**Kick-off: ER25 collet nut that clears its own dust**

Joinery shops routing MDF and plywood on CNC machines find that the extraction hood leaves dust in the cut. We want a clamping nut for ER25 chucks with a fan built in. It replaces the plain nut, grips the cutter, and throws dust and chips outward and toward the spindle, into the hood. We plan 1,500 a year.

**It must fit**
- Chuck: M32 x 1.5 right-hand thread, 14 mm long; body 42 mm across behind it.
- Standard ER25 collets, 1 mm range, shanks 1 to 16 mm. Nose cone 30° a side, 5 mm long, 26 mm at its largest; behind it a groove 3.1 mm wide, root 22 mm.
- Our face spanner: two 4 mm pins, adjustable from 45 to 65 mm apart, reaching in from the side.

**Targets**
- At most 90 mm across, 42 mm tall and 0.35 kg.
- At most 20 mm of cutter length lost in front of the collet.
- 24,000 rpm continuous, 1.2 times that in a spin test; balance G2.5 at 25,000 rpm.
- At least 2 kPa of suction, for at most 0.5 kW from the spindle.
- Chips of 8 mm pass through.
- Normal tightening 85 N m; no slip or damage at 130 N m, either way.
- Collet seat run-out under 0.01 mm.
- The collet stays in the loose nut, and unscrewing pulls it out of the chuck.
- Ten tool changes a day for five years, in wood dust, running 30 °C above the workshop.
- Factory cost about 70 euros.

**Who makes it**
We make toolholders and spindle accessories. We saw, mill on three to five axes, turn, grind, wire-erode and balance. Regular suppliers cast, forge, mould plastics, cut sheet, heat-treat, plate and anodise.

The designer's answer:

**What the brief asks in numbers**

1. **Clamping governs the centre, speed governs the outside.** I estimate 17 kN along the axis at 85 N m and 25 kN at 130 N m. The thread's lead angle is about 0.9° (1.5 / (π × 31)), far below any friction angle, so the nut needs no lock.

2. **80 mm across.** Suction grows with the square of the diameter, power with the fifth power. At 80 mm I estimate 3 to 5 kPa and 200 to 400 W.
   - 90 mm multiplies the power by (90/80)⁵ = 1.8, up to 720 W: too much.
   - 60 mm leaves 0.56 of the suction, perhaps 1.7 kPa: too little.
   - At 80 mm the rim runs at π × 0.08 × 400 = 100 m/s.

**One nut from two metals**

3. **A steel centre in an aluminium fan.**
   - All aluminium: the seat, 21 to 24.6 mm across, has 128 mm² of projected area. 25 kN puts 195 MPa on it while it slides. Aluminium would gall within the required tool changes.
   - All steel: the fan weighs about 0.18 kg in aluminium and would weigh 0.5 kg in steel, over the limit by itself.
   - A bought ER nut inside the fan: its wrench slots would break up the surface that has to carry the fan.

4. **The fan surrounds the core.** A fan of this height in front of a 20 mm nut would stand 58.5 mm tall. Around the core, with flush rear faces, the whole is 38.5 mm tall, and the collet's face lies 18.5 mm behind the front of the rim.

**Moving air and chips**

5. **Seven channels through a waisted ring.** A bowl under the ring, 69 mm across at the front, takes air in round the collet. The channels rise 30° toward the spindle and lean back against the rotation, which saves power. The webs between them are the vanes, and the unbroken front rim ties their ends together. The waist is about 68 mm across.

6. **Channel size follows the chip.** The slot section is 9 mm wide inside the open bowl, 10 mm near the outer wall and 16 mm beyond it. I estimate that a 9.5 mm ball passes. The round ends suit a milling cutter, and the R0.4 edges leave nothing sharp to crack.

7. **Aluminium 6061-T6.** The fits keep the ring in lasting tension. 7075-T6 is stronger but can crack from stress corrosion in that state.

**Holding and releasing the collet**

8. **An off-centre lip instead of a loose extraction ring.** The lip's bore is 25.5 mm and 1.2 mm off centre. On one side it stands 11.55 mm from the axis and hooks 1.45 mm behind the 26 mm collar. On the other it stands at 13.95 mm and lets the collar past. When the nut is unscrewed the lip pulls the collet free.

9. **A flat balances the lip.** It is cut into the outside of the core on the side where the lip stands out furthest, in the same plane, with the same moment (613 mm³ × mm). It sits between the fitted lands and touches neither.

10. **42CrMo4, tempered to 30 HRC and nitrided.** Nitriding hardens thread and seat without a quench that would move the thread. The thread ends 10.5 mm from the rear face and has 8.8 mm of length, nearly six turns.

**Carrying 130 N m between the metals**

11. **A bonded shrink fit, without keys or pins.** A 3 mm keyway would take most of the core's 4.7 mm wall at the thread relief, upset the balance and add cost.
    - Two lands, 3.2 and 6.2 mm long, are 0.04 and 0.06 mm larger than the 42 mm bore. The nose gets the lighter fit because clamping swells it by about 0.02 mm.
    - Between them a 41.9 mm recess holds retaining compound.
    - Warming by 30 °C costs (23 − 12) × 10⁻⁶ × 42 × 30 = 0.014 mm of fit.
    - At the loosest fit and warm, I estimate 69 N m from friction and 82 N m from the bond, about 150 N m together.
    - A shoulder keeps the fan from sliding toward the work.

12. **Steel bushes for the spanner.** Seven stand on a 57.5 mm circle, clear of the 42 mm chuck body. Two of them, three steps apart, are 56.06 mm from centre to centre, so each pin carries 130,000 / 56.06 = 2,320 N.
    - A bare pin 8 mm deep in aluminium gives 2,320 / (4 × 8) = 72.5 MPa on average. Loaded at the mouth that rises fourfold to 290 MPa, above the 240 MPa yield.
    - A 6 mm bush brings the peak down to about 210 MPa.

**Making 1,500 a year**

- **Impeller:** turned from bar in two chuckings, with bore, shoulder and rear face in one. Channels are milled on five axes, so each wall must lie within a cutter's reach. Bush holes are reamed to a stock size. It is tumbled, then anodised with the fits masked. Casting would need tooling that this volume hardly repays, and pores would spoil balance and anodising.
- **Core:** turned, bored and threaded from tempered bar in one chucking. One disc cutter that passes the 21 mm opening mills the lip; it also mills the flat. After nitriding, seat and lands are ground in one holding, for run-out. It is blackened with the lands masked.
- **Wrench bushes, 10,500 a year:** turned and parted from 42CrMo4 bar, hardened, ground centreless and blackened. The plain outside allows through-grinding.
- **Bought:** bar and high-strength retaining compound. The nut has no screws, springs or bearings.

**Putting it together**

1. Stand the degreased core nose down on a post and wet it with compound.
2. Warm the impeller to 100 °C. Its bore opens by 42 × 23 × 10⁻⁶ × 80 = 0.077 mm, just over the tightest fit of 0.072 mm. Press it to the shoulder in one stroke, at any angle.
3. Press the seven bushes in flush, with compound, and let everything cure.
4. Check run-out on a master chuck and proof the joint both ways.
5. Balance the nut on an ER25 arbor with a collet. Drill 3 mm holes, at most 3 mm deep, into the vanes' feet and, through the bushes, into the floors of their holes.

**Check against the brief**

| Target | Verdict |
|---|---|
| Thread, collets, shanks to 16 mm | Sizes met: M32 x 1.5, 30° seat, 21 mm opening. Full 1 mm range: to be tested on the smallest shank, where I estimate 0.3 mm between the lip and the chuck's nose |
| Spanner, pins 45 to 65 mm apart | Met: 56 mm, bush bore 4.2 mm |
| 90 mm across, 42 mm tall | Met: 80 and 38.5 mm |
| 0.35 kg | Met: 0.29 kg |
| 20 mm of cutter length lost | Met: 18.5 mm |
| 24,000 rpm, spin test at 1.2 times | To be tested; for a front rim 2 mm thinner I estimate a peak of 215 MPa against 240 |
| G2.5 at 25,000 rpm | To be tested on each nut; allows 0.27 g mm |
| 2 kPa, 0.5 kW | To be tested; estimated 3 to 5 kPa, 200 to 400 W |
| 8 mm chips | To be tested with a ball gauge on the first piece; estimated 9.5 mm |
| 130 N m both ways | Open: the core's thread relief may yield (see below). Joint to be tested; estimated at 150 N m |
| Run-out 0.01 mm | To be tested |
| Collet kept and pulled out | To be tested: if the collet shifts sideways, only 0.5 mm on the diameter keeps a 26 mm collar in, and one side of the lip takes the pull |
| Five years of tool changes, dust, warmth | To be tested |
| 70 euros | Not costed; served by bar stock, a joint without keys and one plain bush design |

**Trade-offs and one open point**
- The lip does not keep a collet whose collar is 25.5 mm or less.
- The joint needs its bond: friction alone does not reach 130 N m at the loosest, warm fit.
- At 130 N m the root of the thread relief sees an estimated 730 MPa, in steel of about 950 MPa tensile strength. That I do not accept yet: in bar over 40 mm its yield is guaranteed only to 650 MPa. Before release the core needs a root radius above 0.5 mm or a stronger steel, and a new sum. Normal tightening stays below 500 MPa.
- The nut cannot be taken apart without losing its balance. After a crash it is replaced.

**A front rim that could burst**

A crack in the front rim that users miss can throw metal at 100 m/s. The front face therefore stands 2 mm further forward of the channels than the airflow needs. Without those 2 mm the rim would be only a thin crescent at each channel's foot, with an estimated peak of 215 MPa against 240. They cost 2 mm of cutter length and about 6 g. Before any nut is released the rim must be tested for 28,800 rpm and five years of starts.

design.py (build123d, millimetres) builds the pieces and their assembly, and ends with product, the parts list, where each made piece names the folder of its shop programs. Its other words: bodies: what moves as one, the first standing still; joins: how the copies of a body hold; order: each copy with the way it comes from, and how far; show: about six seconds of the product at work; stands: false if it is held, hung or bolted down; mounted: what a wall, door or bench holds; spins: how it spins; part_of: the larger machine; yearly: how many are made in a year; spec: the ratings, loads, sizes and flows of such a product; tolerances: datums, sizes and fits that matter, by piece.

FILE: design.py
import math

from build123d import *


# Impeller: z = 0 is the front (cutter side), z = HEIGHT the rear (spindle side)
OUTSIDE_D = 80
HEIGHT = 38.5
FRONT_RIM_R, FRONT_SLOPE = 3.5, 23
REAR_RIM_R, REAR_SLOPE = 3, 28
WAIST_R = 12
INTAKE_D, INTAKE_TOP_D, INTAKE_DEPTH, INTAKE_R = 69, 45, 18.5, 55  # a bowl round the collet; it keeps the vanes light on the front rim
GROOVE_D, GROOVE_R, GROOVE_DEPTH = 46.5, 0.75, 0.25
EDGE = 0.3
VANES = 7
CLOCKING = 17
CHANNEL_RISE, CHANNEL_EDGE_R = 30, 0.4
# Slot sections of one twisted channel, square to its rise: out from the origin, sideways, up, length, width, slant
# They stand high enough to leave a thick front rim under the channel's foot
CHANNEL = [
    (5, -22.5, 2.73, 18, 9, 63),  # inlet
    (29, -23.5, 0.73, 20, 10, 52),
    (53, -7, 2.73, 33, 16, 44),
]

# Core: an ER25 nut to ISO 15488 / DIN 6499; heights count from its nose
CORE_BORE_D = 42  # outside of a plain ER25 nut
CORE_FIT, NOSE_FIT = 0.06, 0.04  # on two bonded lands that centre and drive the impeller; clamping swells the nose by the difference
BORE_BAND, LAND_BAND = 0.008, 0.004  # plus or minus, on the impeller's bore and the core's lands
BOND_PLAY, BOND_Z, BOND_L, BOND_RAMP = 0.1, 4, 6, 0.5  # room for retaining compound, between the lands and round the neck
CORE_L = 20  # length of a plain ER25 nut
NECK_BORE_D = 39
NECK_L = 3  # its shoulder keeps the impeller from moving toward the work
THREAD_D, PITCH, THREAD_L = 32, 1.5, 10.5  # ER25 chuck thread, M32 x 1.5; right hand
MOUTH_D, MOUTH_L, MOUTH_CHAMFER = 33, 1.2, 0.7
RELIEF_D = 32.5
ROOT_R = 0.5  # at the roots of neck, lip and nose
NOSE_D, NOSE_LAND, NOSE_CHAMFER = 21, 0.7, 0.8
SEAT_ANGLE, SEAT_TOP = 30, 3.8  # ER25 collet nose seat
RECESS_D = 28.5  # room for the collet's 26 mm collar
LIP_D, LIP_OFFSET, LIP_Z, LIP_L = 25.5, 1.2, 5.8, 1  # off-centre lip that snaps over the collar into the ER25 collet's groove
FLAT_W = 2.5  # a flat under the impeller balances the lip in its own plane
LEAD_L, LEAD_ANGLE = 0.8, 20  # lead-in of the pressed pieces

# Bushes that take the two 4 mm pins of a face spanner, which comes in from the side
BUSH_CIRCLE_D = 57.5
BUSH_HOLE_D, BUSH_BORE_D = 6, 4.2
BUSH_L, BUSH_FIT, BUSH_HOLE_L = 8, 0.02, 9.5  # ground, in an H7 hole
BUSH_BAND = 0.003  # plus or minus


def tan(degrees):
    return math.tan(math.radians(degrees))


def rim_corner(radius, slope):
    """Where a flank meets its end face, so that the rounded rim just reaches the outside diameter."""
    return OUTSIDE_D / 2 - radius + radius / tan(45 - slope / 2)


FRONT_CORNER = rim_corner(FRONT_RIM_R, FRONT_SLOPE)
REAR_CORNER = rim_corner(REAR_RIM_R, REAR_SLOPE)
WAIST_Z = (FRONT_CORNER - REAR_CORNER + HEIGHT * tan(REAR_SLOPE)) / (tan(FRONT_SLOPE) + tan(REAR_SLOPE))
WAIST_CORNER = FRONT_CORNER - WAIST_Z * tan(FRONT_SLOPE)
CORE_Z = HEIGHT - CORE_L
SHOULDER_Z = HEIGHT - NECK_L
NECK_D = NECK_BORE_D - BOND_PLAY
BOND_D = CORE_BORE_D - BOND_PLAY
CORE_D, FRONT_D = CORE_BORE_D + CORE_FIT, CORE_BORE_D + NOSE_FIT
LANDS = [(FRONT_D / 2, NOSE_CHAMFER), (FRONT_D / 2, BOND_Z), (BOND_D / 2, BOND_Z + BOND_RAMP), (BOND_D / 2, BOND_Z + BOND_L - BOND_RAMP),
         (CORE_D / 2, BOND_Z + BOND_L), (CORE_D / 2, CORE_L - NECK_L - LEAD_L)]
SEAT_D = NOSE_D + 2 * (SEAT_TOP - NOSE_LAND) * tan(SEAT_ANGLE)
LIP_MIDDLE = LIP_Z + LIP_L / 2
LIP_MOMENT = math.pi / 4 * LIP_D**2 * LIP_L * LIP_OFFSET
FLAT_HALF = (1.5 * LIP_MOMENT / FLAT_W) ** (1 / 3)  # half the chord of a segment of that moment
FLAT_X = -round(math.sqrt(BOND_D**2 / 4 - FLAT_HALF**2), 2)
THREAD_TOP = CORE_L - MOUTH_L - (MOUTH_D - THREAD_D) / 2
BUSH_D = BUSH_HOLE_D + BUSH_FIT
LEAD = LEAD_L * tan(LEAD_ANGLE)
BUSH_PLACES = PolarLocations(BUSH_CIRCLE_D / 2, VANES, start_angle=-90).locations


def channel_body():
    with BuildPart() as channel:
        for out, side, up, length, width, slant in CHANNEL:
            with BuildSketch(Plane.XZ.rotated((-CHANNEL_RISE, 0, 0)).offset(out)), Locations((side, up)):
                SlotOverall(length, width, rotation=slant)
        loft()
    return channel.part


def make_impeller():
    bore, neck, channel = CORE_BORE_D / 2, NECK_BORE_D / 2, channel_body()
    with BuildPart() as impeller:
        with BuildSketch(Plane.XZ):
            with BuildLine():
                FilletPolyline((INTAKE_D / 2, 0), (FRONT_CORNER, 0), (WAIST_CORNER, WAIST_Z), (REAR_CORNER, HEIGHT),
                               (neck + EDGE, HEIGHT), radius=(FRONT_RIM_R, WAIST_R, REAR_RIM_R))
                Polyline((neck + EDGE, HEIGHT), (neck, HEIGHT - EDGE), (neck, SHOULDER_Z + ROOT_R), (neck + ROOT_R, SHOULDER_Z),
                         (bore, SHOULDER_Z), (bore, INTAKE_DEPTH + EDGE), (bore + EDGE, INTAKE_DEPTH), (INTAKE_TOP_D / 2, INTAKE_DEPTH))
                RadiusArc((INTAKE_TOP_D / 2, INTAKE_DEPTH), (INTAKE_D / 2, 0), INTAKE_R)
            make_face()
            with Locations((GROOVE_D / 2, HEIGHT + GROOVE_R - GROOVE_DEPTH)):
                Circle(GROOVE_R, mode=Mode.SUBTRACT)
        revolve(axis=Axis.Z)
        with PolarLocations(0, VANES):
            add(channel, mode=Mode.SUBTRACT)
        fillet(impeller.edges(Select.NEW), CHANNEL_EDGE_R)
        with Locations((0, 0, HEIGHT)), Locations(BUSH_PLACES):
            CounterSinkHole(BUSH_HOLE_D / 2, BUSH_HOLE_D / 2 + EDGE / 2, BUSH_HOLE_L, 90)
    return impeller.part


def make_core():
    neck_root, relief_root = (NECK_D / 2, CORE_L - NECK_L), (RELIEF_D / 2, LIP_Z + LIP_L)
    recess_roots = (RECESS_D / 2, LIP_Z), (RECESS_D / 2, SEAT_TOP)
    with BuildPart() as core:
        with BuildSketch(Plane.XZ) as section:
            Polygon((NOSE_D / 2, 0), (FRONT_D / 2 - NOSE_CHAMFER, 0), *LANDS, (CORE_D / 2 - LEAD, CORE_L - NECK_L), neck_root,
                    (NECK_D / 2, CORE_L - EDGE), (NECK_D / 2 - EDGE, CORE_L),
                    (MOUTH_D / 2 + MOUTH_CHAMFER, CORE_L), (MOUTH_D / 2, CORE_L - MOUTH_CHAMFER), (MOUTH_D / 2, CORE_L - MOUTH_L),
                    (THREAD_D / 2, THREAD_TOP), (THREAD_D / 2, CORE_L - THREAD_L),
                    (RELIEF_D / 2, CORE_L - THREAD_L), relief_root, (NOSE_D / 2, LIP_Z + LIP_L), (NOSE_D / 2, LIP_Z),
                    *recess_roots, (SEAT_D / 2, SEAT_TOP), (NOSE_D / 2, NOSE_LAND), align=None)
            fillet([section.vertices().sort_by_distance(root)[0] for root in (neck_root, relief_root, *recess_roots)], ROOT_R)
        revolve(axis=Axis.Z)
        with BuildSketch(Plane.XY.offset(LIP_MIDDLE)):
            with Locations((LIP_OFFSET, 0)):
                Circle(LIP_D / 2)
            with Locations((FLAT_X, 0)):
                Rectangle(CORE_D / 2, CORE_D, align=(Align.MAX, Align.CENTER))
        extrude(amount=FLAT_W / 2, both=True, mode=Mode.SUBTRACT)
    return core.part


def make_wrench_bush():
    with BuildPart() as bush:
        with BuildSketch(Plane.XZ):
            Polygon((BUSH_BORE_D / 2, 0), (BUSH_D / 2 - LEAD, 0), (BUSH_D / 2, LEAD_L), (BUSH_D / 2, BUSH_L),
                    (BUSH_BORE_D / 2 + EDGE, BUSH_L), (BUSH_BORE_D / 2, BUSH_L - EDGE), align=None)
        revolve(axis=Axis.Z)
    return bush.part


if __name__ == "__main__":
    impeller, core, bush = make_impeller(), make_core(), make_wrench_bush()
    clocked = Rot(0, 0, CLOCKING)
    assembly = Compound(children=[
        clocked * impeller,  # Impeller-1
        clocked * Pos(0, 0, CORE_Z) * core,  # Core-1
        *[clocked * place * Pos(0, 0, HEIGHT - BUSH_L) * bush for place in BUSH_PLACES],  # Wrench bush
    ])

PROOF_TORQUE = 130_000
# The assembled nut is trimmed in two planes, by drilling into the vanes' feet and, through the bushes, into the floors of their holes
BALANCE = {"assembled": True, "on": "ER25 arbor with collet", "grade": "G2.5", "rpm": 25000,
           "planes": [0, HEIGHT - BUSH_HOLE_L], "drill_d": 3, "deepest": 3}
BUSHES = [f"Wrench bush-{n + 1}" for n in range(VANES)]
SPANNER = {BUSHES[n]: (Rot(0, 0, CLOCKING) * BUSH_PLACES[n]).position for n in (0, VANES // 2)}  # its pins straddle the chuck
FIRST_PIN, SECOND_PIN = SPANNER.values()
SPAN = SECOND_PIN - FIRST_PIN
# Faces that are gauged
ON_BORE, ON_BUSH = [CORE_BORE_D / 2, 0, CORE_Z + CORE_L / 2], [BUSH_D / 2, 0, BUSH_L / 2]
ON_FRONT_LAND, ON_REAR_LAND = [FRONT_D / 2, 0, BOND_Z / 2], [CORE_D / 2, 0, BOND_Z + BOND_L + 1]
product = {
    "name": "ER25 aerodynamic collet nut",
    "yearly": 1500,
    "part_of": "CNC router spindle",
    "pieces": {
        "Impeller": {"folder": "impeller", "material": "aluminium 6061-T6", "finish": "#c4262e anodised aluminium"},  # free of stress corrosion under the fits
        "Core": {"folder": "core", "material": "alloy steel 42CrMo4", "finish": "blackened steel",
                 "threads": [{"male": False, "d": THREAD_D, "pitch": PITCH, "from": [0, 0, THREAD_TOP], "to": [0, 0, CORE_L - THREAD_L]}]},
        "Wrench bush": {"folder": "wrench_bush", "material": "alloy steel 42CrMo4", "finish": "blackened steel"},
    },
    "tolerances": {
        "Impeller": {"datums": [ON_BORE, [BUSH_CIRCLE_D / 2, 0, HEIGHT]], "features": [{"at": ON_BORE, "size": [-BORE_BAND, BORE_BAND]}]},
        "Core": {"datums": [ON_FRONT_LAND],
                 "features": [{"at": land, "size": [-LAND_BAND, LAND_BAND]} for land in (ON_FRONT_LAND, ON_REAR_LAND)]},
        "Wrench bush": {"datums": [ON_BUSH], "features": [{"at": ON_BUSH, "size": [-BUSH_BAND, BUSH_BAND]}]},
    },
    "bodies": {"nut": ["Impeller-1", "Core-1", *BUSHES]},
    "joins": [["Core-1", "Impeller-1", "glue"], *[[copy, "Impeller-1", "press"] for copy in ["Core-1", *BUSHES]]],
    "order": [
        {"put": ["Core-1"]},  # nose down on a post, degreased and wetted with high-strength retaining compound
        {"put": ["Impeller-1"], "from": [0, 0, 1], "travel": HEIGHT},  # at 100 C, pressed to the shoulder in one stroke, at any angle
        {"put": BUSHES, "from": [0, 0, 1], "travel": 2 * BUSH_L, "then": {"balance": BALANCE}},  # pressed flush with compound; balanced when cured
    ],
    "stands": False,
    "mounted": ["Core-1"],
    "spins": {"axis": [0, 0, -1], "at": [0, 0, 0]},
    "show": [{"move": {"spin": 1080}, "seconds": 6, "steady": True}],
    "spec": {
        "size": [OUTSIDE_D, OUTSIDE_D, HEIGHT],
        "grams": 290,
        "mates": [["Core-1", "ER25 nut"]],
        "loads": [{"on": copy, "newtons": round(PROOF_TORQUE / SPAN.length), "way": [side * SPAN.Y, -side * SPAN.X, 0], "at": [at.X, at.Y, HEIGHT]}
                  for (copy, at), side in zip(SPANNER.items(), (1, -1))],
        "flows": [{"of": "air", "bar": 0.05, "in": [0, -25, 7], "out": [-14, -32, 16], "bore": 10}],  # one of seven channels; the vanes raise this estimated pressure themselves
    },
}
